# Small two-legged walking robot

**Who needs it and why**
- A firm that rents class sets of robots to schools for programming lessons.
- Pupils should see true stepping, not shuffling. Robots are plugged, dropped on their faces and sent on to the next school.

**What it must do**
- Walk forward on a level table, lifting each foot at least 10 mm clear.
- Cross a 1 m table in 5 minutes or less.
- Stand on a surface sloped 10° in any direction.
- Detect a wall 1 m ahead, and have a friendly face.
- Walk for 15 minutes in total on one charge; pupils write code for the rest of the lesson.
- Keep the pupil's program running when a leg is jammed.

**Size and mass**
- Standing, leads included: at most 250 mm high, 150 mm wide and 110 mm long, to suit the carrying case.
- At most 300 g.

**What it must fit**
- Our teaching controller format: a board of 70 × 35 × 1.6 mm, which comes out without taking the legs or body apart.
- One protected 3.6 V lithium-ion cell, size 16340 (16.5 × 35 mm), which we already stock and charge.

**Use and repair**
- Indoors, 10 to 35 °C.
- Several falls from standing in every lesson, onto the table.
- Our workshop must be able to change any worn or broken piece with hand tools.

**Volume and cost**
- 100 robots a year.
- Materials and bought parts: 70 US dollars a robot or less. Spending before the first robot has to be paid back within the first year's 100, inside the same figure.

# The design

**What the brief comes down to**

At the 300 g limit the robot weighs 2.94 N, and at every step one leg carries all of it. Falls load the joints sideways. The cost aim leaves only a few dollars for each joint.

**1. Four axes a leg, so that a foot really lifts**

A four-servo walker rocks from sole to sole and barely controls how far the free foot clears. I use eight servos: hip roll, hip pitch, knee pitch and ankle roll in each leg. The rolls lean the weight over one foot, and the pitches swing the other leg.

With the stance ankle at 24° the hip moves about 26 mm outward (64 mm of leg × sin 24°). The robot's middle starts only 10 mm inboard of the sole's inner edge, so that is enough. The trunk then leans 30° over the stance hip, which raises the other hip by 65 × sin 30° = 32.5 mm. The leaning leg and the tilted foot take some of this back; I estimate 22 mm of clearance.

There is no yaw axis. Two more servos would cost money and mass, so the robot can turn only by letting its soles slip.

**2. Hips 65 mm apart**

With the pelvis level, the stance hip carries weight × half the hip spacing: 2.94 N × 32.5 mm = 0.096 N m. Wider hips raise that directly. Closer hips take away the 20 mm between the 45 mm wide feet. 65 mm is the compromise.

**3. A 9 g servo straight on every axis**

| Axis, at 300 g | Working | Torque |
|---|---|---|
| Hip roll | 2.94 N × 32.5 mm | 0.096 N m |
| Knee | 2.94 N × (16.7 + 41 sin 14°) mm | 0.078 N m |
| Ankle roll | 2.94 N × 22.5 mm, where the sole tips | 0.066 N m |

The knee figure takes the centre of mass above the hip servo's ears. The servo stalls at 0.15 N m and is rated at 0.05 N m steady. All three loads lie between, so the robot must not pause on one leg. Over a stride the hip roll's 0.047 N m rms is too near the rating to pass on an estimated mass; its heating must be measured. Leaning the trunk over the stance hip eases that servo. Larger metal-geared servos would have the margin, but eight of them break the cost aim and add mass to every leg.

The fastest roll move is 24° in 0.5 s, far below the servo's 500°/s.

**4. Two servos stacked in each block**

A bracket for every servo would lengthen the leg. Instead, two cases lie directly on one another in the hip housing and two in the knee cage, so crossed axes are only 12.2 mm apart in height. Crush ribs above and below take up the 0.2 mm of play a side and press the cases together. Torque then goes into the walls, not through small ear screws.

**5. A second bearing opposite the shaft, except at the ankle**

A servo shaft runs in a plain bush and suffers in falls. At hip roll, hip pitch and knee I therefore add an idler on the far side. An M3 screw draws a 4.5 mm steel sleeve tight on a brass insert, and the link or pelvis arm turns on the sleeve in a 4.7 mm bore. A screw straight into plastic would work loose or clamp the joint.

The thigh is two links, 41 mm between pivots: the inner one driven by both pitch servos, the outer one idling.

The ankle has no second bearing. A rear pivot would need a bridge across the opening through which the knee servo goes in. The price is a bending load on the ankle shaft: with all the weight on the heel, 2.94 N × 39 mm = 0.11 N m.

**6. The controller lies flat, fore and aft**

Upright on the back, board and cell would hang behind a heel that reaches only 20 mm behind the robot's middle. Flat on a 75 × 71 mm deck, the board slides into two rails from behind, and two springy catches hold it. A nail releases them.

**7. The sensor supplies the eyes**

An infrared sensor's reading changes with the colour of the wall. An ultrasonic HC-SR04 avoids this, is cheap, and has two 16 mm cans at 26 mm centres. They pass through the deck's front wall and the face.

Four 2.2 × 9.5 mm screws, the same as in the servos' ears, hold the face from the front. Glued, it could be changed only with its deck, and it would shut in the ties that hold the sensor. The wall is only 2.5 mm thick, so a 5.5 mm boss behind each screw gives it 8 mm of plastic.

**8. One small cell, eight hungry servos**

A step-up converter makes 5 V at 2.1 A. Eight stalled servos would ask 8 × 0.7 = 5.6 A, so a 2 A limiter feeds the servos. The 3.3 V regulator for the microcontroller is fed ahead of that limiter, so a jammed leg pulls down only the servo rail. Roll and pitch servos move in turn, to keep the peaks apart.

Two servos plug into the controller and six into a small board stacked on it. Leads rise beside the pelvis and pass through 12.6 mm teardrop holes in the deck, wide enough for the 7.8 mm plugs. They loop above the deck, which gives the legs their slack.

**9. Printed PLA**

There are eleven different plastic shapes, three of them mirror images. Even at 1,000 dollars a mould, tools would add 110 dollars to each of the first 100 robots, more than the whole aim. Filament printing needs none, and a spare can be printed singly. It asks for a flat bed face on each piece, play taken up by ribs, and close holes drilled afterwards.

**Making**
- Face: on its back. Feet: on their soles.
- Deck: standing on its front wall, so that the rail slots rise straight.
- Pelvis: upside down, with supports under its arms.
- Hip housings and knee cages: on their front faces.
- Links: flat and solid.
- Pilot holes, insert and sleeve seats and pivot bores: drilled.
- Two circuit boards: FR4, populated and soldered.
- Bought: servos with horns, sensor, cell and holder, headers, sockets, plugs, wire ties, sleeves, inserts and screws.

**Assembly**
1. Heat-set the six inserts. Centre all servos.
2. Hip block: roll servo in low from the front, lifted and screwed; pitch servo in under it. Fit horns.
3. Knee block: knee servo in low from behind and lifted; ankle servo from the front. Fit horns and foot.
4. Join the blocks with the inner link, then the sleeves and outer link.
5. Lift each leg between the pelvis arms and forward, its horn into the pocket. Fit the front screw, rear sleeve and rear screw.
6. Screw on the deck while its screws can still be reached. Tie in the sensor, screw on the face.
7. Slide in the controller, add the servo board, plug in the leads.

For service, the foot comes off with one screw. A hip roll servo needs the leg off and the pitch servo out first.

**Check against the brief**

| Target | Verdict |
|---|---|
| Foot lift 10 mm | To be tested; 22 mm estimated |
| 1 m in 5 min | To be tested. A full step is 2 × 41 × sin 14° = 19.8 mm in 3.3 s, so 2.8 min. If play cuts it to 11 mm, it takes all 5 min |
| Stand at 10° | To be tested; tips at an estimated 15° |
| Wall at 1 m | To be tested. The beam leaves 175 mm up, so low objects may be missed |
| Friendly face | Eyes, nose and mouth are there; pupils will judge |
| 15 min walking | To be tested: 650 mAh / 2.1 A = 18.6 min with a fresh cell. 15 min leave 125 mAh for coding time and ageing, so the idle current matters too |
| Jammed leg | To be tested |
| 250 × 150 × 110 mm | Met: about 221 × 133 × 88 mm with leads |
| 300 g | To be weighed; estimated at 220 g |
| Controller format | Met: 35.4 mm between slot sides, 1.9 mm slot height, 70.5 mm from wall to catches; unplugged, it slides out behind |
| Cell | Size met: the holder takes 17 × 37 mm. Open: peaks reach 4 A, and the buyer has yet to say whether the stocked cell gives that |
| 10 to 35 °C | Not shown: PLA softens at under 60 °C and the servos warm it, so housings must be measured at 35 °C. Hot vans stay open: they need a more heat-proof plastic or the buyer's consent |
| Falls | To be tested. The sensor cans stand 2.7 mm ahead of the nose and land first, so a bumper ahead of them must be added; the servo gears are plastic |
| Repair with hand tools | Met with spares that come drilled, with inserts and headers fitted, though crush ribs grip a second servo less well; that grip is still to be tested. The face comes off with four screws and bares the sensor's ties |
| 70 dollars | Not costed. Small plastic-geared servos, printing and one cheap sensor serve it; all parts, and set-up spending over 100 robots, must be priced before release |

Three weak spots stay open. The one-sided ankle needs a strength sum for falls, or a second bearing. Servos are above their steady rating on one leg, so the controller must cut such pauses short; that isn't in the model yet. And there is only 1° between the 24° ankle lean and its 25° limit, which must be widened.

design.py (build123d, millimetres) builds the pieces and their assembly, and ends with product, the parts list, where each made piece names the folder of its shop programs. Part 1 of 2:

FILE: design.py
"""A small printed biped: eight 9 g servos, an open deck with its controller and cell, and a range sensor for eyes.

x is forward, y the robot's left, z up. Leg pieces are drawn for the right leg, whose inner side is +y.
"""

from math import acos, atan2, cos, degrees, radians

from build123d import *


def both(half):
    return (-half, half)


# ---- Servo, SG90 type: the ears' underside is z = 0, the shaft is the z axis, the long end points to -x
SERVO_L, SERVO_W = 22.8, 12.2
SERVO_NEAR = 6.1  # shaft to the end where the lead leaves
SERVO_FAR = SERVO_L - SERVO_NEAR
SERVO_UP, SERVO_DOWN = 6.8, 15.9
SERVO_SEAMS = (2.9, -11.5)
EARS_L, EAR_T, EAR_PITCH, EAR_HOLE, EAR_SLOT = 32.3, 2.5, 27.8, 2.3, 1.2
EAR_NEAR = SERVO_NEAR + (EAR_PITCH - SERVO_L) / 2
EAR_FAR = EAR_PITCH - EAR_NEAR
COLLAR_D, COLLAR_TOP = 11.6, 10.8
GEAR_COVER_D, GEAR_COVER_X = 5.6, -6.6
SPLINE_D, SPLINE_TOP, SPLINE_TEETH, SPLINE_THREAD = 4.8, 13.8, 21, 4
SPLINE_GAP = (0.5, 0.3)  # the teeth are drawn square
SHAFT_SCREW_SEAT = 16.3  # an M2 x 6 ends 0.5 over the floor of the shaft's thread
OUTPUT_GEAR_D, OUTPUT_GEAR_Z = 9.6, (6, 9.6)  # last gear, shut in under the collar
LEAD_Z, LEAD_HALF = -11.9, 2.1  # where the flat lead leaves, and half the room that it takes
HORN_HUB_D, HORN_LOW, HORN_TOP, HORN_T = 7.2, 11.3, 15, 1.5  # the horns lie in pockets
HORN_ROOT_W, HORN_TIP_W, HORN_REACH = 5.4, 3.6, 16  # reach: to the centre of the tip

# ---- Fits
POCKET_PLAY = 0.2  # a side, round a servo
HORN_PLAY = 0.15
LEAD_PASS = 1.3  # room for a servo's lead to pass beside its case
LEAD_IN = 0.4
GRIP = 0.04  # by which a horn is tight on its spline, a plug on its pins or in its socket, and a pair of crush ribs on what they hold
RIB_R, RIB_RAMP = 0.6, 0.7  # crush ribs take up the play of the pockets of servos and horns
M2_CLEAR = 2.2
EAR_PILOT, M3_PILOT = 1.7, 2.5
SCREW_HEAD_SEAT = 4.5
PILOT_DEPTH = 8
POCKET_HALF = SERVO_W / 2 + POCKET_PLAY
POCKET_Y = (-SERVO_FAR - POCKET_PLAY, SERVO_NEAR + POCKET_PLAY)
RIBS_Y, PITCH_RIBS_Y = (-12.5, 2), (-12.5, -3.5)  # across a window, and across the hip pitch servo's cradle

# ---- Idler pivots: an M3 screw draws a steel sleeve tight on a brass insert, and the link turns on the sleeve
SLEEVE_D, SLEEVE_BORE, SLEEVE_L = 4.5, 3.2, 10
SLEEVE_SEAT_D, PIVOT_BORE = 4.6, 4.7
INSERT_D, INSERT_L = 4, 4  # M3 heat-set insert, knurled; it is drawn at the size of its hole
PIVOT_HEAD_SEAT, END_PLAY = 6.2, 0.15  # play: at each end of a link's bore

# ---- Skeleton
HIP_Y = 32.5  # hip roll axes from the middle
SEAT_X = 6.5  # face of the hip housing on which the roll servo's ears lie
STACK = SERVO_W  # the two servos of a block lie on one another
PITCH_SEAT = -0.7  # ears of the two pitch servos, from the plane of the roll axes
THIGH = 41
ANKLE_Z = 29.5
ROLL_IN, ROLL_OUT, PITCH_SWING, ANKLE_SWING = 15, 40, 40, 25
RIGHT_ROLL, RIGHT_PITCH, LEFT_ROLL = 5, 9, -1
LEG_DROP = (2 * STACK + THIGH * cos(radians(RIGHT_PITCH))) * cos(radians(RIGHT_ROLL))
LEFT_PITCH = -degrees(acos((LEG_DROP / cos(radians(LEFT_ROLL)) - 2 * STACK) / THIGH))  # both soles on the floor
HIP_Z = ANKLE_Z + LEG_DROP
STRIDE, PUSH, LIFT = 14, (14, -24, -6, -3), (-6, -24, 8, 4)  # the gait's pitch, and its rolls at push-off and on one leg

# ---- Hip housing: origin on the roll axis, in the ears' seat
HIP_OUTER, HIP_INNER = -25, 11.2
HIP_FRAME_T, HIP_FRAME_TOP, HIP_FRAME_BOTTOM = 7.5, 8, -22
HIP_BOX_REAR, HIP_BOX_TOP, HIP_BOX_BOTTOM = -24, 9.6, -6.7
HIP_CHAMFER, HIP_STEP = 4, 0.4  # step: the box and the frame's lower half stand back from its outer face
HIP_CHAMFER_LOW = (3.5, 6.2)  # back, up
CRADLE_OUTER, CRADLE_BOTTOM = -22.5, -21
HIP_LUG_REAR, HIP_LUG_TOP, HIP_LUG_W = -28.2, -7.5, 8
HIP_LEAD_W = 3  # slot, open downward, into which the roll servo's lead rises
IDLER_FACE, IDLER_BOSS_D, IDLER_FLANGE_D, IDLER_FLANGE_H = -26, 9.5, 11.4, 1.5
REAR_SLEEVE_SEAT = 1.6

# ---- Links
LINK_W, LINK_EDGE = 11, 0.6
INNER_LINK_Y = (12.7, SHAFT_SCREW_SEAT)  # from the servos' ears
OUTER_LINK_Y = (-32, -28.7)
LINK_BOSS_D = 10
LINK_SLEEVE_Y = OUTER_LINK_Y[0] - END_PLAY + SLEEVE_L  # where a sleeve stands on its insert

# ---- Knee cage: origin on the knee axis, over the ankle axis
CAGE_X = (9.7, SERVO_FAR)
CAGE_TOP, CAGE_STEP, CAGE_BOTTOM = 8.2, -8, -21.3
CAGE_INNER, CAGE_LOW_INNER, CAGE_LOW_OUTER = 9.2, 11.8, -21.8
CAGE_PLATE_T, CAGE_REAR, CAGE_CORNER = 3, -6.5, 3
CAGE_BOSS_FRONT, CAGE_BOSS_HALF = 3.5, 4.5  # takes the pivot
CAGE_RELIEF_REAR, CAGE_RELIEF_TOP, CAGE_RELIEF = 5.5, 6, 1  # the side plate stands back between the pivot and the frame's outer post
POST_EDGE, POST_FLUTE_Y, POST_FLUTE_W, POST_FLUTE_L, POST_FLUTE_DEPTH = 1, -22.8, 2.4, 11, 0.6  # bevel and flute in the front of that post
CAGE_LUG_REAR, CAGE_LUG_LEAD_W, CAGE_ARM_TOP = -11.5, 4.6, 6.4  # arm that takes the screw of the knee servo's rear ear

# ---- Foot: origin on the floor under the ankle axis, in the plane of the ankle servo's ears
SOLE_T, FOOT_HALF, HEEL_X = 4, 13, -26.5
SOLE_EDGE = [(HEEL_X, FOOT_HALF), (-10, FOOT_HALF), (-8, 16.5), (-2, 22.5), (5, 22.5), (10.5, 17), (12.7, FOOT_HALF), (23.5, FOOT_HALF), (27.5, 11.3), (31, 3.5)]
SOLE_BEVEL_Y, TOE_BEVEL_X, SOLE_TIP_T = 17, 27.5, 2
SOLE_WINDOW_X, SOLE_WINDOW_Y, SOLE_WINDOW_R = (-19, 6.5), (-2, 8.5), 3
SOLE_NOTCH_X, SOLE_NOTCH_Y, SOLE_NOTCH_R = (-15, -9.5), 10.3, 1.5  # the window is wider in front of the heel
SOLE_HOLE, SOLE_HOLE_D = (3.3, -6), 2
UPRIGHT_R, FOOT_COLLAR_X = 5, 11.2
FRONT_UPRIGHT_X, FRONT_SHOULDER_Z, INSTEP_X = (12.7, 17.3), 17.5, 23.5
GUSSET_TOP, GUSSET_HALF = 26.5, 8  # a facet from under the screw down to the instep
HEEL_H, HEEL_TOP_X, HEEL_FOOT_X, HEEL_CHAMFER = 16, -22.5, -13.5, (4, 2)  # chamfer: across, down
HEEL_GROOVE_Y, HEEL_GROOVE = (2.5, 7), 1.5  # runs down the heel's slope into the window

# ---- Pelvis
PELVIS_X = (-27.7, 26.3)
ARCH_X, ARCH_TOP, ARCH_R = (-21.3, 19.8), 120, 16
ARM_R, NECK_HALF, NECK_FILLET, PELVIS_EDGE = 5.5, 7, 2, 0.7
SHOULDER_L, SHOULDER_HALF, SHOULDER_Z = 13.4, 21.5, 122
HORN_COLLAR_D, HORN_COLLAR_X = 10, 18.4
ARM_SCREW_X = SEAT_X + SHAFT_SCREW_SEAT + 2  # for an M2 x 8
REAR_SLEEVE_X = SEAT_X + HIP_BOX_REAR + REAR_SLEEVE_SEAT  # where a rear sleeve stands on its insert

# ---- Deck
DECK_Z = (135.5, 137.5)
DECK_HALF, DECK_REAR, DECK_HOLE = 35.5, -36.5, 3.4
BOARD_L, BOARD_W, BOARD_T, BOARD_CORNER = 70, 35, 1.6, 1
BOARD_X, BOARD_Z = 0.8, 144.8  # middle and underside of the controller
SLOT_HALF, SLOT_H, RAIL_INNER = 17.7, 1.9, 16.3
RAIL_BOTTOM, RAIL_TOP, RAIL_CROWN, RAIL_OUTER, RAIL_EAVE = 143.2, 147.9, 18, 22.3, 144.6
BUTTRESS_FOOT, BUTTRESS_R = 30.8, 10
RAIL_GROOVE, RAIL_END_BEVEL = 0.5, 3.3  # groove between eave and buttress; bevel of the eave's rear end
WINDOW_LOW, WINDOW_HIGH = (6.5, 23.5), (4.6, 30.3)  # from the middle, fore and aft
SCALLOP_X, SCALLOP_Y = (8, 26), 19.3
LEAD_HOLE, LEAD_HOLE_R, LEAD_HOLE_TIP = (11.5, 24.8), 6.3, 20
DECK_SCREWS = [(x, y) for x in (-20, 20) for y in (-12, 12)]
KEY_W, KEY_H, KEY_PLAY = 4, 1.2, 0.15  # locates the deck on the pelvis
CATCH_ROOT, CATCH_INNER = -6.5, 15.3  # keeps the controller in its rails
CATCH_SLIT, CATCH_GAP, CATCH_DROP = 0.8, 0.6, 1  # free room beside, over and under it; the ledge under its tip stops it and takes the rest of a push
CATCH_RELIEF, CATCH_PAD, CATCH_RAMP = 0.5, 2.5, 3  # its back lies clear of the controller, which bears only on a pad over that ledge
CATCH_ROOT_T, CATCH_TIP_T = 3.9, 2.4  # tapered, so that it is strained evenly
CATCH_BARB, CATCH_PLAY = 0.8, 0.3  # its square face holds against the pull of a USB plug; a nail presses it down with 3 N
WALL_X, WALL_HALF, WALL_TOP = (36, 38.5), 30, 191
TIE_Y, TIE_Z, TIE_HOLE, TIE_GROOVE = 20.5, (8, 12), 2, 1.5  # heights from the eyes

# ---- Face
FACE_T, FACE_W, FACE_Z, FACE_EDGE = 2, 71, (133.5, 194.5), 0.5
FACE_SCREWS = [(y, z) for y in both(26.5) for z in (157, 186)]  # beside the sensor; they are ear screws
FACE_HOLE, FACE_BOSS_D = 2.5, 6
EYE_Y, EYE_Z, EYE_D = 13, 175.5, 16.4
EYE_NOTCH_D, EYE_NOTCH_Z = 6, 6.6
NOSE_HALF, NOSE_Z, NOSE_TIP_Z, NOSE_H = 4.8, (156.3, 167.5), 159, 5
NOSE_RIBS, NOSE_RIB_PITCH, NOSE_GROOVE = 3, 1.5, 0.6
MOUTH_W, MOUTH_H, MOUTH_Z, MOUTH_T, MOUTH_R = 48, 11.5, 145.2, 1.5, 1.2
TEETH, TOOTH_PITCH, TOOTH_GAP_W, TOOTH_GAP_H = 8, 5.5, 4.2, 8.3

# ---- Range sensor HC-SR04, its header on the upper edge, away from the cell; places are from its middle
SENSOR_W, SENSOR_H, SENSOR_T = 45, 20, 1.6  # its board
CAN_D, CAN_L, MESH_D, MESH_SINK, MESH_T = 16, 12.2, 13, 0.4, 0.3
SENSOR_HEADER, SENSOR_PLUG_H = (0, 8.5), 8  # on its back, in the middle of a long edge
SENSOR_PIN_H, SENSOR_PIN_BEND = 3.9, 1.2  # the angled header is soldered in pointing down, so plug and lead lie flat behind the face
CRYSTAL, CRYSTAL_L, CRYSTAL_W, CRYSTAL_H = (0, -7.2), 11, 4.5, 3.5  # HC-49S, on its front between the cans
SENSOR_CHIPS = [(-13.5, 5.5), (0, -1), (13.5, 5.5)]
SENSOR_WINDOW_W, SENSOR_ROOM = 14, 0.3  # wall and face give way to the crystal and the header's solder joints
TIE_WIRE, TIE_LOOP_R = 1.3, 1.9  # the twisted end is a plain curl

# ---- Electronics; places are (x, y) on the robot
PITCH, PIN, PIN_HOLE, PIN_TAIL, PIN_OUT = 2.54, 0.64, 1, 3, 6
STRIP_H, STRIP_WAYS = 8.5, 8  # standard 2.54 mm headers
KEY_WAY = 1  # from the rear, counting from 0: its pin is pulled and its socket plugged, so the servo board goes on one way only
PLUG_H = 15
PH_PITCH, PH_W, PH_HOLE, PH_WALL, PH_FLOOR = 2, 4.5, 0.8, 0.5, 1.5  # wire-to-board sockets of 2 mm pitch
MOTOR_SOCKET_H, SIGNAL_SOCKET_H, PH_PLUG_PROUD = 8, 7, 1.5
CELL_D, CELL_L, CELL_POLE_D, CELL_X, CELL_Z = 16.5, 35, 5.6, 15.2, 10  # size 16340, protected; its middle, and its axis over the board
HOLDER_L, HOLDER_W, HOLDER_PITCH, HOLDER_HOLE = 41.3, 20, 37.8, 1.6  # outline and pins of the Bulgin BX0123 holder for CR123A cells
HOLDER_CRADLE_D, HOLDER_END_H = 17.2, 13.5  # takes cells up to 17 x 37
HOLDER_PINS = [(CELL_X + x, 0) for x in both(HOLDER_PITCH / 2)]  # minus, plus
CONTACT_T, CONTACT_PRESS, CONTACT_W, CONTACT_TAIL_W = 0.3, 0.2, 6, 1.3
SHIELD_L, SHIELD_W, SHIELD_X = 21.6, 33, -21.8
STRIPS = [(SHIELD_X, y) for y in (-5.5 * PITCH, 5.5 * PITCH)]
MOTOR_SOCKETS = [(3.7, -12.6), (10.3, -12.6)]
SENSOR_PORT = (26.5, 12.6)
SHIELD_SOCKET = (-16.1, -9.6)
# Servo headers take two servos each: middle, and how the rows of three are turned
BOARD_HEADER = (-8.2, -10, 90)
SHIELD_HEADERS = [(-28.2, -5.2, 0), (-20.6, 0, 90), (-16.5, 8.2, 90)]
BOARD_TOP = BOARD_Z + BOARD_T
SHIELD_Z = BOARD_TOP + STRIP_H + PITCH
SHIELD_TOP = SHIELD_Z + BOARD_T
WIRE_D, SENSOR_WIRE_D = 1.2, 0.9

CUT = Mode.SUBTRACT
STAND = (Align.CENTER, Align.CENTER, Align.MIN)
X, Y, Z = Vector(1, 0, 0), Vector(0, 1, 0), Vector(0, 0, 1)


def side_plane(y):
    """Sketches in (x, z); it extrudes toward -y."""
    return Plane.XZ.offset(-y)


def front_plane(x):
    """Sketches in (y, z); it extrudes toward +x."""
    return Plane.YZ.offset(x)


def block(xs, ys, zs, mode=Mode.ADD):
    """A box between the given faces."""
    with Locations(tuple(sum(span) / 2 for span in (xs, ys, zs))):
        Box(*(abs(b - a) for a, b in (xs, ys, zs)), mode=mode)


def boss(at, way, d, length, mode=Mode.ADD):
    with Locations(Plane(at, z_dir=way)):
        Cylinder(d / 2, length, align=STAND, mode=mode)


def bore(at, way, d, depth):
    """A hole with a lead-in at its mouth."""
    with Locations(Plane(at, z_dir=way)):
        Cylinder(d / 2, depth, align=STAND, mode=CUT)
        Cone(d / 2 + LEAD_IN, d / 2, LEAD_IN, align=STAND, mode=CUT)


def outline(plane, points):
    with BuildSketch(plane) as shape:
        with BuildLine():
            Polyline(*points, close=True)
        make_face()
    return shape.sketch


def prism(plane, points, depth, mode=Mode.ADD):
    extrude(outline(plane, points), depth, dir=plane.z_dir, mode=mode)


def pocket_mouth(at, way, along, length, width):
    """The lead-in of a rectangular pocket that goes in along way."""
    with BuildSketch(Plane(at, x_dir=along, z_dir=way)) as mouth:
        Rectangle(length + 2 * LEAD_IN, width + 2 * LEAD_IN)
    extrude(mouth.sketch, LEAD_IN, taper=45, mode=CUT)


def crush_rib(start, way, length, out, play):
    """A round rib along way, with a ramp at each end. It starts on the face that it grips; out points from there to the pocket's wall, play away."""
    foot = RIB_R - play - 0.1
    with BuildSketch(Plane(Vector(start) + out * (RIB_R - GRIP / 2), x_dir=out, z_dir=out.cross(way))) as section:
        Polygon((0, 0), (foot, 0), (RIB_R, RIB_RAMP), (RIB_R, length - RIB_RAMP), (foot, length), (0, length), align=None)
    revolve(section.sketch, Axis(Vector(start) + out * (RIB_R - GRIP / 2), way))


def pivot_seat(at, way, seat, depth):
    """The seat of a pivot's sleeve, and behind it the hole of its insert."""
    bore(at, way, SLEEVE_SEAT_D, seat)
    boss(at, way, INSERT_D, depth, CUT)


def horn_outline(plane, play=0.0):
    """Hub and arm of a horn; the arm lies along the plane's x."""
    root, tip = HORN_ROOT_W / 2 + play, HORN_TIP_W / 2 + play
    with BuildSketch(plane) as shape:
        Polygon((0, -root), (HORN_REACH, -tip), (HORN_REACH, tip), (0, root), align=None)
        Circle(HORN_HUB_D / 2 + play)
        with Locations((HORN_REACH, 0)):
            Circle(tip)
    return shape.sketch


def horn_pocket(floor, toward, arm, depth):
    """The seat of a horn, open toward the servo, with a lead-in round the hub and crush ribs on both sides of hub and tip."""
    extrude(horn_outline(Plane(floor, x_dir=arm, z_dir=toward), HORN_PLAY), depth, dir=toward, mode=CUT)
    bore(Vector(floor) + toward * depth, -toward, HORN_HUB_D + 2 * HORN_PLAY, depth)
    for out in (arm.cross(toward), toward.cross(arm)):
        for reach, width in ((0, HORN_HUB_D), (HORN_REACH, HORN_TIP_W)):
            crush_rib(Vector(floor) + arm * reach + out * width / 2 - toward * RIB_RAMP, toward, HORN_T + RIB_RAMP, out, HORN_PLAY)


# ---------------------------------------------------------------- Printed pieces


def make_face_plate():
    """Lies on its back: x runs across the robot, y up from the eyes, z forward."""
    low, high = (z - EYE_Z for z in FACE_Z)
    base, bridge, tip = (z - EYE_Z for z in (*NOSE_Z, NOSE_TIP_Z))
    with BuildPart() as face:
        block(both(FACE_W / 2), (low, high), (0, FACE_T))
        fillet(face.edges().filter_by(Axis.Z), 2 * FACE_EDGE)
        fillet(face.faces().sort_by(Axis.Z)[-1].edges(), FACE_EDGE)
        with BuildSketch():
            with GridLocations(2 * EYE_Y, 0, 2, 1):
                Circle(EYE_D / 2)
                with GridLocations(0, 2 * EYE_NOTCH_Z, 1, 2):
                    Circle(EYE_NOTCH_D / 2)
            with Locations(*[(y, z - EYE_Z) for y, z in FACE_SCREWS]):
                Circle(FACE_HOLE / 2)
        extrude(amount=FACE_T, mode=CUT)
        with BuildSketch():
            with Locations(CRYSTAL):
                SlotOverall(CRYSTAL_L + 2 * SENSOR_ROOM, CRYSTAL_W + 2 * SENSOR_ROOM)
        extrude(amount=WALL_X[0] + CRYSTAL_H + POCKET_PLAY - WALL_X[1], mode=CUT)
        # Mouth: a raised bar with eight gaps between its teeth
        with BuildSketch(Plane.XY.offset(FACE_T)):
            with Locations((0, MOUTH_Z - EYE_Z)):
                RectangleRounded(MOUTH_W, MOUTH_H, MOUTH_R)
        extrude(amount=MOUTH_T)
        fillet(face.faces().sort_by(Axis.Z)[-1].edges(), FACE_EDGE)
        with Locations((0, MOUTH_Z - EYE_Z, FACE_T)):
            with GridLocations(TOOTH_PITCH, 0, TEETH, 1):
                Box(TOOTH_GAP_W, TOOTH_GAP_H, MOUTH_T, align=STAND, mode=CUT)
        # Nose: a three-sided pyramid, ribbed along its ridge
        peak, top = Vector(0, tip, FACE_T + NOSE_H), Vector(0, bridge, FACE_T)
        loft([outline(Plane.XY.offset(FACE_T), [(-NOSE_HALF, base), (NOSE_HALF, base), (0, bridge)]).face(), Vertex(peak)])
        ridge = (peak - top).normalized()
        for corner in (Vector(x, base, FACE_T) for x in both(NOSE_HALF)):
            flank, down = corner - top, (corner - top - ridge * (corner - top).dot(ridge))
            for k in range(1, NOSE_RIBS + 1):
                start = top + flank * (k * NOSE_RIB_PITCH / down.length)
                boss(start + ridge * NOSE_GROOVE, ridge, NOSE_GROOVE, flank.length, CUT)
    return face.part


def make_deck():
    """Plate, two buttressed rails for the controller, and the wall that carries sensor and face."""
    under, top = DECK_Z
    slot_top, length = BOARD_Z + SLOT_H, WALL_X[1] - DECK_REAR
    barb, back = BOARD_X - BOARD_L / 2 - CATCH_PLAY, BOARD_Z - CATCH_RELIEF
    with BuildPart() as deck:
        with BuildSketch(front_plane(DECK_REAR)):
            with BuildLine():
                Polyline((RAIL_OUTER, RAIL_BOTTOM), (RAIL_OUTER, RAIL_EAVE), (RAIL_CROWN, RAIL_TOP), (RAIL_INNER, RAIL_TOP), (RAIL_INNER, slot_top),
                         (SLOT_HALF, slot_top), (SLOT_HALF, BOARD_Z), (RAIL_INNER, BOARD_Z), (RAIL_INNER, top), (BUTTRESS_FOOT, top))
                RadiusArc((BUTTRESS_FOOT, top), (RAIL_OUTER, RAIL_BOTTOM), -BUTTRESS_R)
            make_face()
            mirror(about=Plane.YZ)
            with Locations((0, (under + top) / 2)):
                RectangleRounded(2 * DECK_HALF, top - under, 0.7)
        extrude(amount=length)
        for s in (-1, 1):
            groove = [(RAIL_OUTER, RAIL_BOTTOM), (RAIL_OUTER - RAIL_GROOVE, RAIL_BOTTOM), (RAIL_OUTER, RAIL_BOTTOM + RAIL_GROOVE)]
            prism(front_plane(DECK_REAR), [(s * y, z) for y, z in groove], WALL_X[0] - DECK_REAR, CUT)
            bevel = [(DECK_REAR, RAIL_EAVE), (DECK_REAR + RAIL_END_BEVEL, RAIL_TOP), (DECK_REAR, RAIL_TOP)]
            prism(side_plane(max(s * RAIL_INNER, s * RAIL_OUTER)), bevel, RAIL_OUTER - RAIL_INNER, CUT)
        for way in (-1, 1):
            # Windows under the rails, scallops in their eaves, teardrop holes for the leads
            window = [(WINDOW_LOW[0], top), (WINDOW_LOW[1], top), (WINDOW_HIGH[1], RAIL_BOTTOM), (WINDOW_HIGH[0], RAIL_BOTTOM)]
            prism(side_plane(DECK_HALF), [(way * x, z) for x, z in window], 2 * DECK_HALF, CUT)
            for s in (-1, 1):
                scallop = [(WINDOW_HIGH[0], RAIL_OUTER), (SCALLOP_X[0], SCALLOP_Y), (SCALLOP_X[1], SCALLOP_Y), (WINDOW_HIGH[1], RAIL_OUTER)]
                prism(Plane.XY.offset(RAIL_BOTTOM), [(way * x, s * y) for x, y in scallop], RAIL_TOP - RAIL_BOTTOM, CUT)
                reach = LEAD_HOLE_TIP - LEAD_HOLE[0]
                touch = Vector(LEAD_HOLE_R, 0).rotate(Axis.Z, degrees(acos(LEAD_HOLE_R / reach)))
                with BuildSketch(Plane((way * LEAD_HOLE[0], s * LEAD_HOLE[1], under), x_dir=X * way, z_dir=Z)):
                    with BuildLine():
                        Polyline(touch, (reach, 0), (touch.X, -touch.Y))
                        ThreePointArc((touch.X, -touch.Y), (-LEAD_HOLE_R, 0), touch)
                    make_face()
                extrude(amount=RAIL_BOTTOM - under, mode=CUT)
        # Sensor wall with the eye holes, a window between them, and the ways of the four ties
        with BuildSketch(front_plane(WALL_X[0])):
            with Locations((0, (top + WALL_TOP) / 2)):
                Rectangle(2 * WALL_HALF, WALL_TOP - top)
        extrude(amount=WALL_X[1] - WALL_X[0])
        block(WALL_X, both(SENSOR_WINDOW_W / 2), [EYE_Z + z for z in both(SENSOR_H / 2 + SENSOR_ROOM)], CUT)
        for s in (-1, 1):
            bore((WALL_X[0], s * EYE_Y, EYE_Z), X, EYE_D, WALL_X[1] - WALL_X[0])
            for way in (-1, 1):
                for z in TIE_Z:
                    boss((WALL_X[0], s * TIE_Y, EYE_Z + way * z), X, TIE_HOLE, WALL_X[1] - WALL_X[0], CUT)
                block((WALL_X[1] - TIE_GROOVE, WALL_X[1]), [s * TIE_Y + y for y in both(TIE_HOLE / 2)], [EYE_Z + way * z for z in TIE_Z], CUT)
            # The rear half of each slot's floor is a springy catch behind the controller: a slit frees its side and its barb, a gap its underside
            root, tip = (CATCH_ROOT, back - CATCH_ROOT_T), (DECK_REAR, back - CATCH_TIP_T)
            room = [(CATCH_ROOT, BOARD_Z + CATCH_GAP), (barb + 2 * CATCH_SLIT, BOARD_Z + CATCH_GAP), (barb, slot_top), (DECK_REAR, slot_top),
                    (DECK_REAR, tip[1] - CATCH_DROP), (CATCH_ROOT, root[1] - CATCH_DROP)]
            prism(side_plane(max(s * RAIL_INNER, s * (SLOT_HALF + CATCH_SLIT))), room, SLOT_HALF + CATCH_SLIT - RAIL_INNER, CUT)
            catch = [tip, root, (-CATCH_ROOT / 2, root[1]), (-CATCH_ROOT / 2, BOARD_Z), (CATCH_ROOT, BOARD_Z), (CATCH_ROOT - CATCH_RAMP, back),
                     (barb + CATCH_PAD + CATCH_RAMP, back), (barb + CATCH_PAD, BOARD_Z), (barb, BOARD_Z),
                     (barb - 0.1, BOARD_Z + CATCH_BARB), (barb - 0.7, BOARD_Z + CATCH_BARB), (DECK_REAR, BOARD_Z - 0.1)]
            prism(side_plane(max(s * CATCH_INNER, s * SLOT_HALF)), catch, SLOT_HALF - CATCH_INNER)
        key = [(PELVIS_X[0], under), (PELVIS_X[0], under - KEY_H), (PELVIS_X[1] - 2 * KEY_H, under - KEY_H), (PELVIS_X[1] - KEY_H, under)]
        prism(side_plane(KEY_W / 2), key, KEY_W)
        for x, y in DECK_SCREWS:
            boss((x, y, under), Z, DECK_HOLE, top - under, CUT)
        for y, z in FACE_SCREWS:
            boss((WALL_X[0], y, z), -X, FACE_BOSS_D, WALL_X[0] + PILOT_DEPTH - WALL_X[1])
            boss((WALL_X[1], y, z), -X, EAR_PILOT, PILOT_DEPTH, CUT)
    return deck.part


def make_pelvis():
    """Two T-shaped legs under an arch; their arms straddle the hip housings."""
    rear, front = PELVIS_X
    top = DECK_Z[0]
    with BuildPart() as pelvis:
        with BuildSketch(front_plane(rear)) as tee:
            with Locations((0, HIP_Z)):
                SlotCenterToCenter(2 * HIP_Y, 2 * ARM_R)
            with Locations((0, (HIP_Z + top) / 2)):
                Rectangle(2 * NECK_HALF, top - HIP_Z)
            with Locations((0, (SHOULDER_Z + top) / 2)):
                Rectangle(2 * SHOULDER_HALF, top - SHOULDER_Z)
            fillet([v for v in tee.vertices() if abs(abs(v.X) - NECK_HALF) < 0.01], NECK_FILLET)
        extrude(amount=front - rear)
        chamfer([e for f in pelvis.faces().filter_by(Axis.X) for e in f.edges() if e.center().Z < top - 0.01], PELVIS_EDGE / 2)
        with BuildSketch(side_plane(2 * HIP_Y)):
            with Locations((sum(ARCH_X) / 2, HIP_Z - ARCH_R)):
                RectangleRounded(ARCH_X[1] - ARCH_X[0], 2 * (ARCH_TOP - HIP_Z + ARCH_R), ARCH_R)
        extrude(amount=4 * HIP_Y, mode=CUT)
        for s in (-1, 1):
            block((rear + SHOULDER_L, front - SHOULDER_L), (s * NECK_HALF, s * HIP_Y), (ARCH_TOP - ARCH_R, top), CUT)
            boss((HORN_COLLAR_X, s * HIP_Y, HIP_Z), X, HORN_COLLAR_D, ARCH_X[1] - HORN_COLLAR_X)
            horn_pocket((SEAT_X + HORN_TOP, s * HIP_Y, HIP_Z), -X, Y * -s, SEAT_X + HORN_TOP - HORN_COLLAR_X)
            boss((front, s * HIP_Y, HIP_Z), -X, M2_CLEAR, front - ARCH_X[1], CUT)
            boss((ARM_SCREW_X, s * HIP_Y, HIP_Z), X, SCREW_HEAD_SEAT, front - ARM_SCREW_X, CUT)
            head = REAR_SLEEVE_X - SLEEVE_L + END_PLAY  # the rear arm turns on a sleeve, the screw's head sunk in it
            boss((rear, s * HIP_Y, HIP_Z), X, PIVOT_HEAD_SEAT, head - rear, CUT)
            bore((head, s * HIP_Y, HIP_Z), X, PIVOT_BORE, ARCH_X[0] - head)
        block(PELVIS_X, both(KEY_W / 2 + KEY_PLAY), (top - KEY_H - 2 * KEY_PLAY, top), CUT)
        for x, y in DECK_SCREWS:
            bore((x, y, top), -Z, M3_PILOT, PILOT_DEPTH + 2)
    return pelvis.part


def make_right_hip_housing():
    """The roll servo goes in low from the front and is lifted, its lead clear of the walls; the pitch servo follows under it, plug first.

    Crush ribs above and below press the two cases together, so the torque goes into the walls and not through an ear screw.
    """
    rear, top, bottom = HIP_BOX_REAR, HIP_BOX_TOP, HIP_BOX_BOTTOM
    roll_floor, pitch_rear, pitch_z = -SERVO_DOWN - POCKET_PLAY, -SERVO_L - POCKET_PLAY, (-STACK - POCKET_HALF, -STACK + POCKET_HALF)
    lug = (PITCH_SEAT - HIP_LUG_W, PITCH_SEAT)
    with BuildPart() as housing:
        frame = [(HIP_OUTER, bottom), (HIP_OUTER + HIP_STEP, bottom), (HIP_OUTER + HIP_STEP, HIP_FRAME_BOTTOM), (PITCH_SEAT, HIP_FRAME_BOTTOM), (PITCH_SEAT, bottom),
                 (HIP_INNER, bottom), (HIP_INNER, HIP_FRAME_TOP), (HIP_OUTER, HIP_FRAME_TOP)]
        prism(front_plane(-HIP_FRAME_T), frame, HIP_FRAME_T)
        chamfer(housing.edges().filter_by(Axis.X).group_by(Axis.Z)[-1], LEAD_IN)
        box = [(-HIP_FRAME_T, bottom), (-HIP_FRAME_T, top), (rear + HIP_CHAMFER, top), (rear, top - HIP_CHAMFER), (rear, bottom + HIP_CHAMFER_LOW[1]), (rear + HIP_CHAMFER_LOW[0], bottom)]
        prism(side_plane(HIP_INNER), box, HIP_INNER - HIP_OUTER - HIP_STEP)
        # Cradle of the pitch servo, with the idler boss outside and the lug for its rear ear
        block((rear, -HIP_FRAME_T), (CRADLE_OUTER, PITCH_SEAT), (CRADLE_BOTTOM, bottom))
        boss((-SERVO_FAR, CRADLE_OUTER, -STACK), -Y, IDLER_FLANGE_D, IDLER_FLANGE_H)
        boss((-SERVO_FAR, CRADLE_OUTER, -STACK), -Y, IDLER_BOSS_D, CRADLE_OUTER - IDLER_FACE)
        block((rear, roll_floor), (lug[0], HIP_INNER), (bottom, 0))
        block((HIP_LUG_REAR, rear), lug, (CRADLE_BOTTOM, HIP_LUG_TOP))
        # Pockets, top slot and the ways of the two leads
        block((roll_floor, 0), POCKET_Y, both(POCKET_HALF), CUT)
        pocket_mouth((0, sum(POCKET_Y) / 2, 0), -X, Y, POCKET_Y[1] - POCKET_Y[0], 2 * POCKET_HALF)
        block((roll_floor, -HIP_FRAME_T), POCKET_Y, (0, top), CUT)
        block((pitch_rear, 0), (POCKET_Y[0], PITCH_SEAT), pitch_z, CUT)
        block((rear, 0), (PITCH_SEAT, HIP_INNER), pitch_z, CUT)
        block((rear, pitch_rear), (POCKET_Y[0], lug[0]), pitch_z, CUT)
        block([LEAD_Z + x for x in both(HIP_LEAD_W / 2)], (POCKET_Y[1], HIP_INNER), (bottom, LEAD_HALF), CUT)
        for y in (-EAR_FAR, EAR_NEAR):
            boss((0, y, 0), -X, EAR_PILOT, PILOT_DEPTH, CUT)
        boss((-SERVO_FAR - EAR_NEAR, PITCH_SEAT, -STACK), -Y, EAR_PILOT, HIP_LUG_W, CUT)
        for y in RIBS_Y:
            crush_rib((-HIP_FRAME_T + LEAD_IN, y, SERVO_W / 2), X, HIP_FRAME_T - 2 * LEAD_IN, Z, POCKET_PLAY)
        for y in PITCH_RIBS_Y:
            crush_rib((-SERVO_L, y, -STACK - SERVO_W / 2), X, SERVO_L - LEAD_IN, -Z, POCKET_PLAY)
        pivot_seat((-SERVO_FAR, IDLER_FACE, -STACK), Y, LINK_SLEEVE_Y - IDLER_FACE, POCKET_Y[0] - IDLER_FACE)
        pivot_seat((rear, 0, 0), X, REAR_SLEEVE_SEAT, roll_floor - rear)
    return housing.part


def make_left_hip_housing():
    return mirror(make_right_hip_housing(), Plane.XZ)


def make_inner_link():
    """Lies on its outer face, the two horn pockets upward; the upper pivot is the origin."""
    thick = INNER_LINK_Y[1] - INNER_LINK_Y[0]
    floor = INNER_LINK_Y[1] - HORN_TOP
    with BuildPart() as link:
        with BuildSketch():
            with Locations((THIGH / 2, 0)):
                SlotCenterToCenter(THIGH, LINK_W)
        extrude(amount=thick)
        chamfer(link.faces().sort_by(Axis.Z)[0].edges(), LINK_EDGE)
        for x, arm in ((0, X), (THIGH, -X)):
            horn_pocket((x, 0, floor), Z, arm, thick - floor)
            boss((x, 0, 0), Z, M2_CLEAR, floor, CUT)
    return link.part


def make_outer_link():
    """Lies on its outer face, the bosses upward; the upper pivot is the origin."""
    thick, high = OUTER_LINK_Y[1] - OUTER_LINK_Y[0], IDLER_FACE - END_PLAY - OUTER_LINK_Y[0]
    with BuildPart() as link:
        with BuildSketch():
            with Locations((THIGH / 2, 0)):
                SlotCenterToCenter(THIGH, LINK_W)
        extrude(amount=thick)
        chamfer(link.faces().sort_by(Axis.Z)[0].edges(), LINK_EDGE)
        for x in (0, THIGH):
            boss((x, 0, thick), Z, LINK_BOSS_D, high - thick)
            bore((x, 0, high), -Z, PIVOT_BORE, high)
    return link.part


def make_right_knee_cage():
    """One window holds both servos: the knee servo goes in low from behind and is lifted, the ankle servo follows from the front, held outward until its lead is through.

    Crush ribs above and below press the two cases together, so the torque goes into the frame and not through an ear screw.
    """
    back, front = CAGE_X
    plate_in, window_z = IDLER_FACE + CAGE_PLATE_T, (-STACK - POCKET_HALF, POCKET_HALF)
    with BuildPart() as cage:
        frame = [(IDLER_FACE, CAGE_TOP), (IDLER_FACE, CAGE_STEP), (CAGE_LOW_OUTER, CAGE_STEP), (CAGE_LOW_OUTER, CAGE_BOTTOM), (CAGE_LOW_INNER, CAGE_BOTTOM),
                 (CAGE_LOW_INNER, -POCKET_HALF), (CAGE_INNER, -CAGE_BOSS_HALF), (CAGE_INNER, CAGE_TOP)]
        prism(front_plane(back), frame, front - back)
        chamfer(cage.edges().filter_by(Axis.X).group_by(Axis.Z)[0], 2 * LEAD_IN)
        plate = [(back, CAGE_STEP), (back, CAGE_TOP), (CAGE_REAR + CAGE_CORNER, CAGE_TOP), (CAGE_REAR, CAGE_TOP - CAGE_CORNER), (CAGE_REAR, CAGE_STEP + CAGE_CORNER), (CAGE_REAR + CAGE_CORNER, CAGE_STEP)]
        prism(side_plane(plate_in), plate, CAGE_PLATE_T)
        # Boss of the pivot and the arm round the knee servo's rear end
        arm = [(back, plate_in), (CAGE_BOSS_FRONT, POCKET_Y[0]), (CAGE_REAR, POCKET_Y[0]), (CAGE_REAR, PITCH_SEAT), (CAGE_LUG_REAR, PITCH_SEAT), (CAGE_LUG_REAR, POCKET_Y[0]), (CAGE_REAR, IDLER_FACE), (back, IDLER_FACE)]
        prism(Plane.XY.offset(-CAGE_BOSS_HALF), arm, CAGE_BOSS_HALF + CAGE_ARM_TOP)
        block((CAGE_LUG_REAR, CAGE_REAR), [PITCH_SEAT + LEAD_Z + y for y in both(CAGE_LUG_LEAD_W / 2)], (-CAGE_BOSS_HALF, LEAD_HALF), CUT)
        block(CAGE_X, POCKET_Y, window_z, CUT)
        block(CAGE_X, (POCKET_Y[0] - LEAD_PASS, POCKET_Y[0]), (window_z[0], POCKET_HALF - STACK), CUT)  # behind the ankle servo's outer ear
        for x, way in ((back, X), (front, -X)):
            pocket_mouth((x, sum(POCKET_Y) / 2, sum(window_z) / 2), way, Y, POCKET_Y[1] - POCKET_Y[0], window_z[1] - window_z[0])
        boss((-EAR_NEAR, PITCH_SEAT, 0), -Y, EAR_PILOT, PILOT_DEPTH, CUT)
        boss((front, EAR_NEAR, -STACK), -X, EAR_PILOT, front - back, CUT)
        for y in RIBS_Y:
            for z, out in ((SERVO_W / 2, Z), (-STACK - SERVO_W / 2, -Z)):
                crush_rib((back + LEAD_IN, y, z), X, front - back - 2 * LEAD_IN, out, POCKET_PLAY)
        pivot_seat((0, IDLER_FACE, 0), Y, LINK_SLEEVE_Y - IDLER_FACE, POCKET_Y[0] - IDLER_FACE)
        # The outer post: a relief behind it, a bevel and a flute in its front
        block((CAGE_RELIEF_REAR, back), (IDLER_FACE, IDLER_FACE + CAGE_RELIEF), (CAGE_STEP, CAGE_RELIEF_TOP), CUT)
        prism(Plane.XY.offset(CAGE_STEP), [(front, IDLER_FACE), (front, IDLER_FACE + POST_EDGE), (front - POST_EDGE, IDLER_FACE)], CAGE_TOP - CAGE_STEP, CUT)
        with BuildSketch(front_plane(front)):
            with Locations((POST_FLUTE_Y, (CAGE_TOP + CAGE_STEP) / 2)):
                SlotOverall(POST_FLUTE_L, POST_FLUTE_W, rotation=90)
        extrude(amount=-POST_FLUTE_DEPTH, mode=CUT)
    return cage.part


def make_left_knee_cage():
    return mirror(make_right_knee_cage(), Plane.XZ)


def make_right_foot():
    """An open sole with a tab on each side, a wedge for a heel, and an upright that takes the ankle's horn."""
    back, front = FRONT_UPRIGHT_X
    tab, toe = max(y for _, y in SOLE_EDGE), SOLE_EDGE[-1][0]
    with BuildPart() as foot:
        prism(Plane.XY, SOLE_EDGE + [(x, -y) for x, y in reversed(SOLE_EDGE)], SOLE_T)
        prism(side_plane(FOOT_HALF), [(HEEL_X, SOLE_T), (HEEL_FOOT_X, SOLE_T), (HEEL_TOP_X, HEEL_H), (HEEL_X, HEEL_H)], 2 * FOOT_HALF)
        prism(side_plane(tab), [(TOE_BEVEL_X, SOLE_T), (toe, SOLE_TIP_T), (toe, SOLE_T)], 2 * tab, CUT)
        for s in (-1, 1):
            prism(front_plane(HEEL_X), [(s * SOLE_BEVEL_Y, SOLE_T), (s * tab, SOLE_TIP_T), (s * tab, SOLE_T)], toe - HEEL_X, CUT)
            corner = [(s * (FOOT_HALF - HEEL_CHAMFER[0]), HEEL_H), (s * FOOT_HALF, HEEL_H - HEEL_CHAMFER[1]), (s * FOOT_HALF, HEEL_H)]
            prism(front_plane(HEEL_X), corner, HEEL_FOOT_X - HEEL_X, CUT)
        groove = [(HEEL_FOOT_X, SOLE_T), (HEEL_TOP_X, HEEL_H), (HEEL_TOP_X - HEEL_GROOVE, HEEL_H), (HEEL_FOOT_X - HEEL_GROOVE, SOLE_T)]
        prism(side_plane(HEEL_GROOVE_Y[1]), groove, HEEL_GROOVE_Y[1] - HEEL_GROOVE_Y[0], CUT)
        with BuildSketch():
            for xs, ys, r in ((SOLE_WINDOW_X, SOLE_WINDOW_Y, SOLE_WINDOW_R), (SOLE_NOTCH_X, (0, SOLE_NOTCH_Y), SOLE_NOTCH_R)):
                with Locations((sum(xs) / 2, sum(ys) / 2)):
                    RectangleRounded(xs[1] - xs[0], ys[1] - ys[0], r)
            with Locations(SOLE_HOLE):
                Circle(SOLE_HOLE_D / 2)
        extrude(amount=HEEL_H, mode=CUT)
        # The upright is square to its shoulders, then tapers to a round top
        rise = ANKLE_Z - FRONT_SHOULDER_Z
        touch = Vector(UPRIGHT_R, 0).rotate(Axis.Z, degrees(acos(UPRIGHT_R / Vector(FOOT_HALF, rise).length) - atan2(rise, FOOT_HALF))) + Vector(0, ANKLE_Z)
        with BuildSketch(front_plane(back)):
            with BuildLine():
                Polyline((-touch.X, touch.Y), (-FOOT_HALF, FRONT_SHOULDER_Z), (-FOOT_HALF, 0), (FOOT_HALF, 0), (FOOT_HALF, FRONT_SHOULDER_Z), touch)
                ThreePointArc(touch, (0, ANKLE_Z + UPRIGHT_R), (-touch.X, touch.Y))
            make_face()
        extrude(amount=front - back)
        prism(side_plane(FOOT_HALF), [(front, SOLE_T), (INSTEP_X, SOLE_T), (front, FRONT_SHOULDER_Z)], 2 * FOOT_HALF)
        gusset = [(back, -GUSSET_HALF), (INSTEP_X, -GUSSET_HALF), (INSTEP_X, GUSSET_HALF), (back, GUSSET_HALF)]
        loft([outline(Plane.XY.offset(SOLE_T), gusset).face(), Vertex(front, 0, GUSSET_TOP)])
        boss((FOOT_COLLAR_X, 0, ANKLE_Z), X, HORN_COLLAR_D, back - FOOT_COLLAR_X)
        horn_pocket((HORN_TOP, 0, ANKLE_Z), -X, -Z, HORN_TOP - FOOT_COLLAR_X)
        boss((front, 0, ANKLE_Z), -X, M2_CLEAR, front - back, CUT)
        boss((SHAFT_SCREW_SEAT, 0, ANKLE_Z), X, SCREW_HEAD_SEAT, front - SHAFT_SCREW_SEAT, CUT)
    return foot.part


def make_left_foot():
    return mirror(make_right_foot(), Plane.XZ)


# ---------------------------------------------------------------- Circuit boards


def row(at, ways, pitch, turn=0):
    """The places of a row of pins about at."""
    return [Vector(*at) + Vector((k - (ways - 1) / 2) * pitch, 0).rotate(Axis.Z, turn) for k in range(ways)]


def keyed_row(at):
    """The pins of a stacking header."""
    return [p for way, p in enumerate(row(at, STRIP_WAYS, PITCH)) if way != KEY_WAY]


def servo_ports(header):
    """Middle and turn of the two three-way rows of a servo header."""
    x, y, turn = header
    return [((p.X, p.Y), turn) for p in row((x, y), 2, PITCH, turn + 90)]


def header_pins(header):
    return [p for at, turn in servo_ports(header) for p in row(at, 3, PITCH, turn)]


def bare_board(middle, length, width, holes):
    with BuildPart() as board:
        with BuildSketch():
            RectangleRounded(length, width, BOARD_CORNER)
            for d, places in holes:
                with Locations(*[p - Vector(middle, 0) for p in places]):
                    Circle(d / 2, mode=CUT)
        extrude(amount=BOARD_T)
    return board.part


def make_controller():
    pins = [p for at in STRIPS for p in row(at, STRIP_WAYS, PITCH)] + header_pins(BOARD_HEADER)
    small = [p for at in MOTOR_SOCKETS for p in row(at, 2, PH_PITCH)] + row(SENSOR_PORT, 4, PH_PITCH)
    return bare_board(BOARD_X, BOARD_L, BOARD_W, [(PIN_HOLE, pins), (PH_HOLE, small), (HOLDER_HOLE, [Vector(*p) for p in HOLDER_PINS])])


def make_servo_board():
    pins = [p for at in STRIPS for p in keyed_row(at)] + [p for header in SHIELD_HEADERS for p in header_pins(header)]
    return bare_board(SHIELD_X, SHIELD_L, SHIELD_W, [(PIN_HOLE, pins), (PH_HOLE, row(SHIELD_SOCKET, 4, PH_PITCH))])


# ---------------------------------------------------------------- Bought pieces


def make_servo_case():
    middle = (SERVO_NEAR - SERVO_FAR) / 2
    with BuildPart() as case:
        block((-SERVO_FAR, SERVO_NEAR), both(SERVO_W / 2), (-SERVO_DOWN, SERVO_UP))
        fillet(case.edges().filter_by(Axis.Z), 0.6)
        chamfer(case.faces().filter_by(Axis.Z).edges(), 0.3)
        for z in SERVO_SEAMS:  # between gear cover, body and bottom cap
            with BuildSketch(Plane.XY.offset(z)):
                with Locations((middle, 0)):
                    Rectangle(SERVO_L + 1, SERVO_W + 1)
                    RectangleRounded(SERVO_L - 0.5, SERVO_W - 0.5, 0.5, mode=CUT)
            extrude(amount=0.25, mode=CUT)
        with BuildSketch():
            with Locations((middle, 0)):
                RectangleRounded(EARS_L, SERVO_W, 0.8)
                with GridLocations(EAR_PITCH, 0, 2, 1):
                    Circle(EAR_HOLE / 2, mode=CUT)
                with GridLocations(EARS_L, 0, 2, 1):
                    Rectangle(EARS_L - EAR_PITCH, EAR_SLOT, mode=CUT)
        extrude(amount=EAR_T)
        with BuildSketch(Plane.XY.offset(SERVO_UP - 0.3)):
            Circle(COLLAR_D / 2)
            with Locations((GEAR_COVER_X, 0)):
                Circle(GEAR_COVER_D / 2)
        extrude(amount=COLLAR_TOP - SERVO_UP + 0.3)
        chamfer(case.faces().sort_by(Axis.Z)[-1].edges(), 0.4)
        with Locations((0, 0, COLLAR_TOP)):
            Hole(SPLINE_D / 2 + 0.05, COLLAR_TOP - OUTPUT_GEAR_Z[1])
        boss((0, 0, OUTPUT_GEAR_Z[0] - 0.05), Z, OUTPUT_GEAR_D + 0.4, OUTPUT_GEAR_Z[1] - OUTPUT_GEAR_Z[0] + 0.1, CUT)
        with Locations((middle, 0, -SERVO_DOWN)):  # recesses of the four case screws
            with GridLocations(SERVO_L - 3.4, SERVO_W - 3.4, 2, 2):
                Cylinder(1.1, 0.6, align=STAND, mode=CUT)
        block((SERVO_NEAR - 1.5, SERVO_NEAR), both(LEAD_HALF), [LEAD_Z + z for z in both(WIRE_D / 2 + 0.3)], CUT)
    return case.part


def make_servo_output():
    with BuildPart() as output:
        boss((0, 0, OUTPUT_GEAR_Z[0]), Z, OUTPUT_GEAR_D, OUTPUT_GEAR_Z[1] - OUTPUT_GEAR_Z[0])
        boss((0, 0, OUTPUT_GEAR_Z[1]), Z, SPLINE_D, SPLINE_TOP - OUTPUT_GEAR_Z[1])
        with Locations((0, 0, HORN_LOW)):
            with PolarLocations(SPLINE_D / 2, SPLINE_TEETH):
                Box(*SPLINE_GAP, SPLINE_TOP - HORN_LOW, align=STAND, mode=CUT)
        with Locations((0, 0, SPLINE_TOP)):
            Hole(1, SPLINE_THREAD)
    return output.part

def make_servo_horn():
    with BuildPart() as horn:
        extrude(horn_outline(Plane.XY.offset(HORN_TOP - HORN_T)), HORN_T, dir=Z)
        boss((0, 0, HORN_LOW), Z, HORN_HUB_D, HORN_TOP - HORN_LOW)
        boss((0, 0, HORN_LOW), Z, SPLINE_D, SPLINE_TOP - HORN_LOW, CUT)
        with Locations((0, 0, HORN_LOW)):
            with PolarLocations(SPLINE_D / 2, SPLINE_TEETH):
                Box(SPLINE_GAP[0], SPLINE_GAP[1] + GRIP, SPLINE_TOP - HORN_LOW, align=STAND)
        with Locations((0, 0, HORN_TOP)):
            Hole(M2_CLEAR / 2)
            with Locations(*[(HORN_REACH - 2 * k, 0) for k in range(6)]):
                Hole(0.5)
    return horn.part


def screw(d, length, head_d, head_h, crown, point, key=None):
    """A screw with a cross recess, or with a hexagon socket of the size key."""
    with BuildPart() as part:
        with BuildSketch(Plane.XZ):
            with BuildLine():
                Polyline((crown / 2, head_h), (0, head_h), (0, -length), (point[0] / 2, -length), (d / 2, point[1] - length), (d / 2, 0), (head_d / 2, 0), (head_d / 2, head_h - (head_d - crown) * 0.4))
                RadiusArc((head_d / 2, head_h - (head_d - crown) * 0.4), (crown / 2, head_h), -(head_d - crown))
            make_face()
        revolve(axis=Axis.Z)
        with BuildSketch(Plane.XY.offset(head_h)):
            if key:
                RegularPolygon(key / 2, 6, major_radius=False)
            else:
                Rectangle(1.1 * d, 0.25 * d)
                Rectangle(0.25 * d, 1.1 * d)
        extrude(amount=-0.65 * head_h, mode=CUT)
    return part.part


def make_shaft_screw():
    return screw(2, 6, 4, 1.6, 2.2, (1.5, 0.25))


def make_hip_shaft_screw():
    return screw(2, 8, 4, 1.6, 2.2, (1.5, 0.25))


def make_ear_screw():
    return screw(2.2, 9.5, 4.2, 1.8, 2.6, (0.4, 1.8))


def make_pivot_screw():
    return screw(3, 14, 5.7, 1.65, 2.6, (2.3, 0.4), key=2)


def make_pivot_sleeve():
    with BuildPart() as sleeve:
        Cylinder(SLEEVE_D / 2, SLEEVE_L, align=STAND)
        chamfer(sleeve.edges().filter_by(GeomType.CIRCLE), 0.1)
        Hole(SLEEVE_BORE / 2)
    return sleeve.part


def make_pivot_insert():
    with BuildPart() as insert:
        boss((0, 0, 0), -Z, INSERT_D, INSERT_L)
        Hole(1.5)
    return insert.part


def make_deck_screw():
    return screw(3, 10, 5.5, 3, 5, (2.3, 0.4), key=2.5)


def make_sensor_board():
    """Its front is z = 0; x runs across the robot, y up."""
    with BuildPart() as board:
        with BuildSketch():
            Rectangle(SENSOR_W, SENSOR_H)
            with GridLocations(2 * TIE_Y, 2 * TIE_Z[0], 2, 2):
                Circle(TIE_HOLE / 2, mode=CUT)
        extrude(amount=-SENSOR_T)
        with BuildSketch(Plane.XY.offset(-SENSOR_T)):
            with Locations(*SENSOR_CHIPS):
                Rectangle(8.7, 3.9)
        extrude(amount=-1.5)
        for p in row(SENSOR_HEADER, 4, PITCH):
            boss(p, -Z, PIN_HOLE, SENSOR_T, CUT)
    return board.part


def make_sensor_crystal():
    with BuildPart() as crystal:
        with BuildSketch():
            SlotOverall(CRYSTAL_L, CRYSTAL_W)
        extrude(amount=CRYSTAL_H)
        fillet(crystal.faces().sort_by(Axis.Z)[-1].edges(), 0.5)
    return crystal.part


def make_sensor_can():
    with BuildPart() as can:
        Cylinder(CAN_D / 2, CAN_L, align=STAND)
        fillet(can.faces().sort_by(Axis.Z)[-1].edges(), 0.7)
        with Locations((0, 0, CAN_L)):
            Hole(MESH_D / 2, MESH_SINK + MESH_T)
    return can.part


def make_sensor_mesh():
    with BuildPart() as mesh:
        boss((0, 0, CAN_L - MESH_SINK - MESH_T), Z, MESH_D, MESH_T)
    return mesh.part


def make_tie():
    """A coated wire round the sensor's corner and through the wall, its twisted end curled up behind; the origin lies in the sensor's front."""
    r, rise = TIE_WIRE / 2, TIE_Z[1] - TIE_Z[0]
    back, front = -SENSOR_T - r, WALL_X[1] - WALL_X[0] - TIE_GROOVE + r
    with BuildPart() as tie:
        with BuildLine(Plane.XZ) as way:
            FilletPolyline((back, 0), (front, 0), (front, rise), (back, rise), radius=1, close=True)
        start = way.edges().filter_by(GeomType.LINE)[0]
        with BuildSketch(Plane(start @ 0.5, z_dir=start % 0.5)):
            Circle(r)
        sweep(path=way.wire())
        boss((back, 0, rise / 2), Vector(-1, 0, 0.4), 1.5 * TIE_WIRE, 2)
        with Locations(Location((back - 1.5 - TIE_LOOP_R, 0, rise / 2 + TIE_LOOP_R), (90, 0, 0))):
            Torus(TIE_LOOP_R, r)
    return tie.part


def make_cell():
    """Along z from its flat end."""
    with BuildPart() as cell:
        Cylinder(CELL_D / 2, CELL_L - 1, align=STAND)
        fillet(cell.edges().filter_by(GeomType.CIRCLE), 0.8)
        Cylinder(CELL_POLE_D / 2, CELL_L, align=STAND)
    return cell.part


def make_cell_holder():
    """Stands on z = 0, under the middle of the cell."""
    wall = (HOLDER_PITCH + CONTACT_T) / 2
    with BuildPart() as holder:
        block(both(HOLDER_L / 2), both(HOLDER_W / 2), (0, CELL_Z))
        for x in (-HOLDER_L / 2, wall):
            prism(front_plane(x), [(-HOLDER_W / 2, CELL_Z), (HOLDER_W / 2, CELL_Z), (HOLDER_W / 4, HOLDER_END_H), (-HOLDER_W / 4, HOLDER_END_H)], HOLDER_L / 2 - wall)
        boss((-wall, 0, CELL_Z + (HOLDER_CRADLE_D - CELL_D) / 2), X, HOLDER_CRADLE_D, 2 * wall, CUT)
        for x in both(HOLDER_PITCH / 2):  # slits that hold the contacts
            block([x + a for a in both(CONTACT_T / 2)], both(CONTACT_W / 2), (0, CELL_Z), CUT)
    return holder.part


def make_cell_contacts():
    """Two bowed leaves on the holder's end walls, about the middle of the cell; their crowns press on its poles, their tails go through the board."""
    wall = (HOLDER_PITCH + CONTACT_T) / 2
    back = wall - CELL_L / 2 + CONTACT_PRESS - CONTACT_T
    bow = [(0, -CELL_Z), (0, -7), (back, -0.6), (back, 0.6), (back / 2, 3)]
    leaf = bow + [(x + CONTACT_T, z) for x, z in reversed(bow)]
    with BuildPart() as contacts:
        for way in (-1, 1):
            prism(side_plane(CONTACT_W / 2), [(way * (wall - x), z) for x, z in leaf], CONTACT_W)
            block((way * wall, way * (wall - CONTACT_T)), both(CONTACT_TAIL_W / 2), (-CELL_Z - PIN_TAIL, -CELL_Z))
    return contacts.part


def pins(places, low, high, size=PIN):
    with BuildPart() as part:
        for p in places:
            block([p.X + a for a in both(size / 2)], [p.Y + a for a in both(size / 2)], (low, high))
    return part.part


def header_bar(places):
    with BuildPart() as bar:
        with BuildSketch():
            with Locations(*places):
                RectangleRounded(PITCH + 0.01, PITCH + 0.01, 0.4)
                Rectangle(PIN, PIN, mode=CUT)
        extrude(amount=PITCH)
    return bar.part


def make_servo_header_bar():
    return header_bar(header_pins((0, 0, 0)))


def make_servo_header_pins():
    return pins(header_pins((0, 0, 0)), -PIN_TAIL, PITCH + PIN_OUT)


def make_stacking_header_bar():
    return header_bar(row((0, 0), STRIP_WAYS, PITCH))


def make_stacking_header_pins():
    return pins(keyed_row((0, 0)), -PIN_TAIL, PITCH + PIN_OUT)


def make_sensor_header_bar():
    return header_bar(row((0, 0), 4, PITCH))


def make_sensor_header_pins():
    places = row((0, 0), 4, PITCH)
    with BuildPart() as angled:
        add(pins(places, -PIN_TAIL, SENSOR_PIN_H + PIN / 2))
        for p in places:
            block([p.X + a for a in both(PIN / 2)], (0, SENSOR_PIN_BEND + PIN_OUT), [SENSOR_PIN_H + a for a in both(PIN / 2)])
    return angled.part


def make_socket_strip():
    places = row((0, 0), STRIP_WAYS, PITCH)
    with BuildPart() as strip:
        Box(STRIP_WAYS * PITCH, PITCH, STRIP_H, align=STAND)
        add(pins(keyed_row((0, 0)), STRIP_H - PIN_OUT - 0.5, STRIP_H, PIN - GRIP), mode=CUT)
        add(pins(places, -PIN_TAIL, 0))
    return strip.part


def make_servo_plug():
    """Its mouth is z = 0; the three ways lie along x."""
    places = row((0, 0), 3, PITCH)
    with BuildPart() as plug:
        Box(3 * PITCH + 0.2, PITCH - 0.04, PLUG_H, align=STAND)
        add(pins(places, 0, PIN_OUT + 0.5, PIN - GRIP), mode=CUT)
        for p in places:
            boss(p + Z * PLUG_H, -Z, WIRE_D + 0.5, 3, CUT)
            for y in both(PITCH / 2):  # the latch of each contact and its window
                block([p.X + a for a in both(0.7)], [y + a for a in both(0.4)], (4, 6), CUT)
                for x in both(0.6):
                    block([p.X + x + a for a in both(0.1)], [y + a for a in both(0.3)], (6, 9), CUT)
    return plug.part


def ph_socket(ways, high):
    """An upright wire-to-board socket, with its two keying slots."""
    length = (ways + 1) * PH_PITCH
    with BuildPart() as socket:
        Box(length, PH_W, high, align=STAND)
        block(both(length / 2 - PH_WALL), both(PH_W / 2 - PH_WALL), (PH_FLOOR, high), CUT)
        for x in both(length / 2 - 1.6):
            block([x + a for a in both(0.3)], (-PH_W / 2, 0), (high / 3, high), CUT)
        with Locations(*[p - Z * PIN_TAIL for p in row((0, 0), ways, PH_PITCH)]):
            Box(0.5, 0.5, PIN_TAIL + PH_FLOOR + 3.5, align=STAND)
    return socket.part


def make_motor_socket():
    return ph_socket(2, MOTOR_SOCKET_H)


def make_signal_socket():
    return ph_socket(4, SIGNAL_SOCKET_H)


def make_sensor_header_plug():
    """Its mouth is z = 0; the four ways lie along x."""
    places = row((0, 0), 4, PITCH)
    with BuildPart() as plug:
        Box(4 * PITCH + 0.2, PITCH, SENSOR_PLUG_H, align=STAND)
        add(pins(places, 0, PIN_OUT + 0.2, PIN - GRIP), mode=CUT)
        for p in places:
            boss(p + Z * SENSOR_PLUG_H, -Z, SENSOR_WIRE_D + 0.4, 1.5, CUT)
    return plug.part
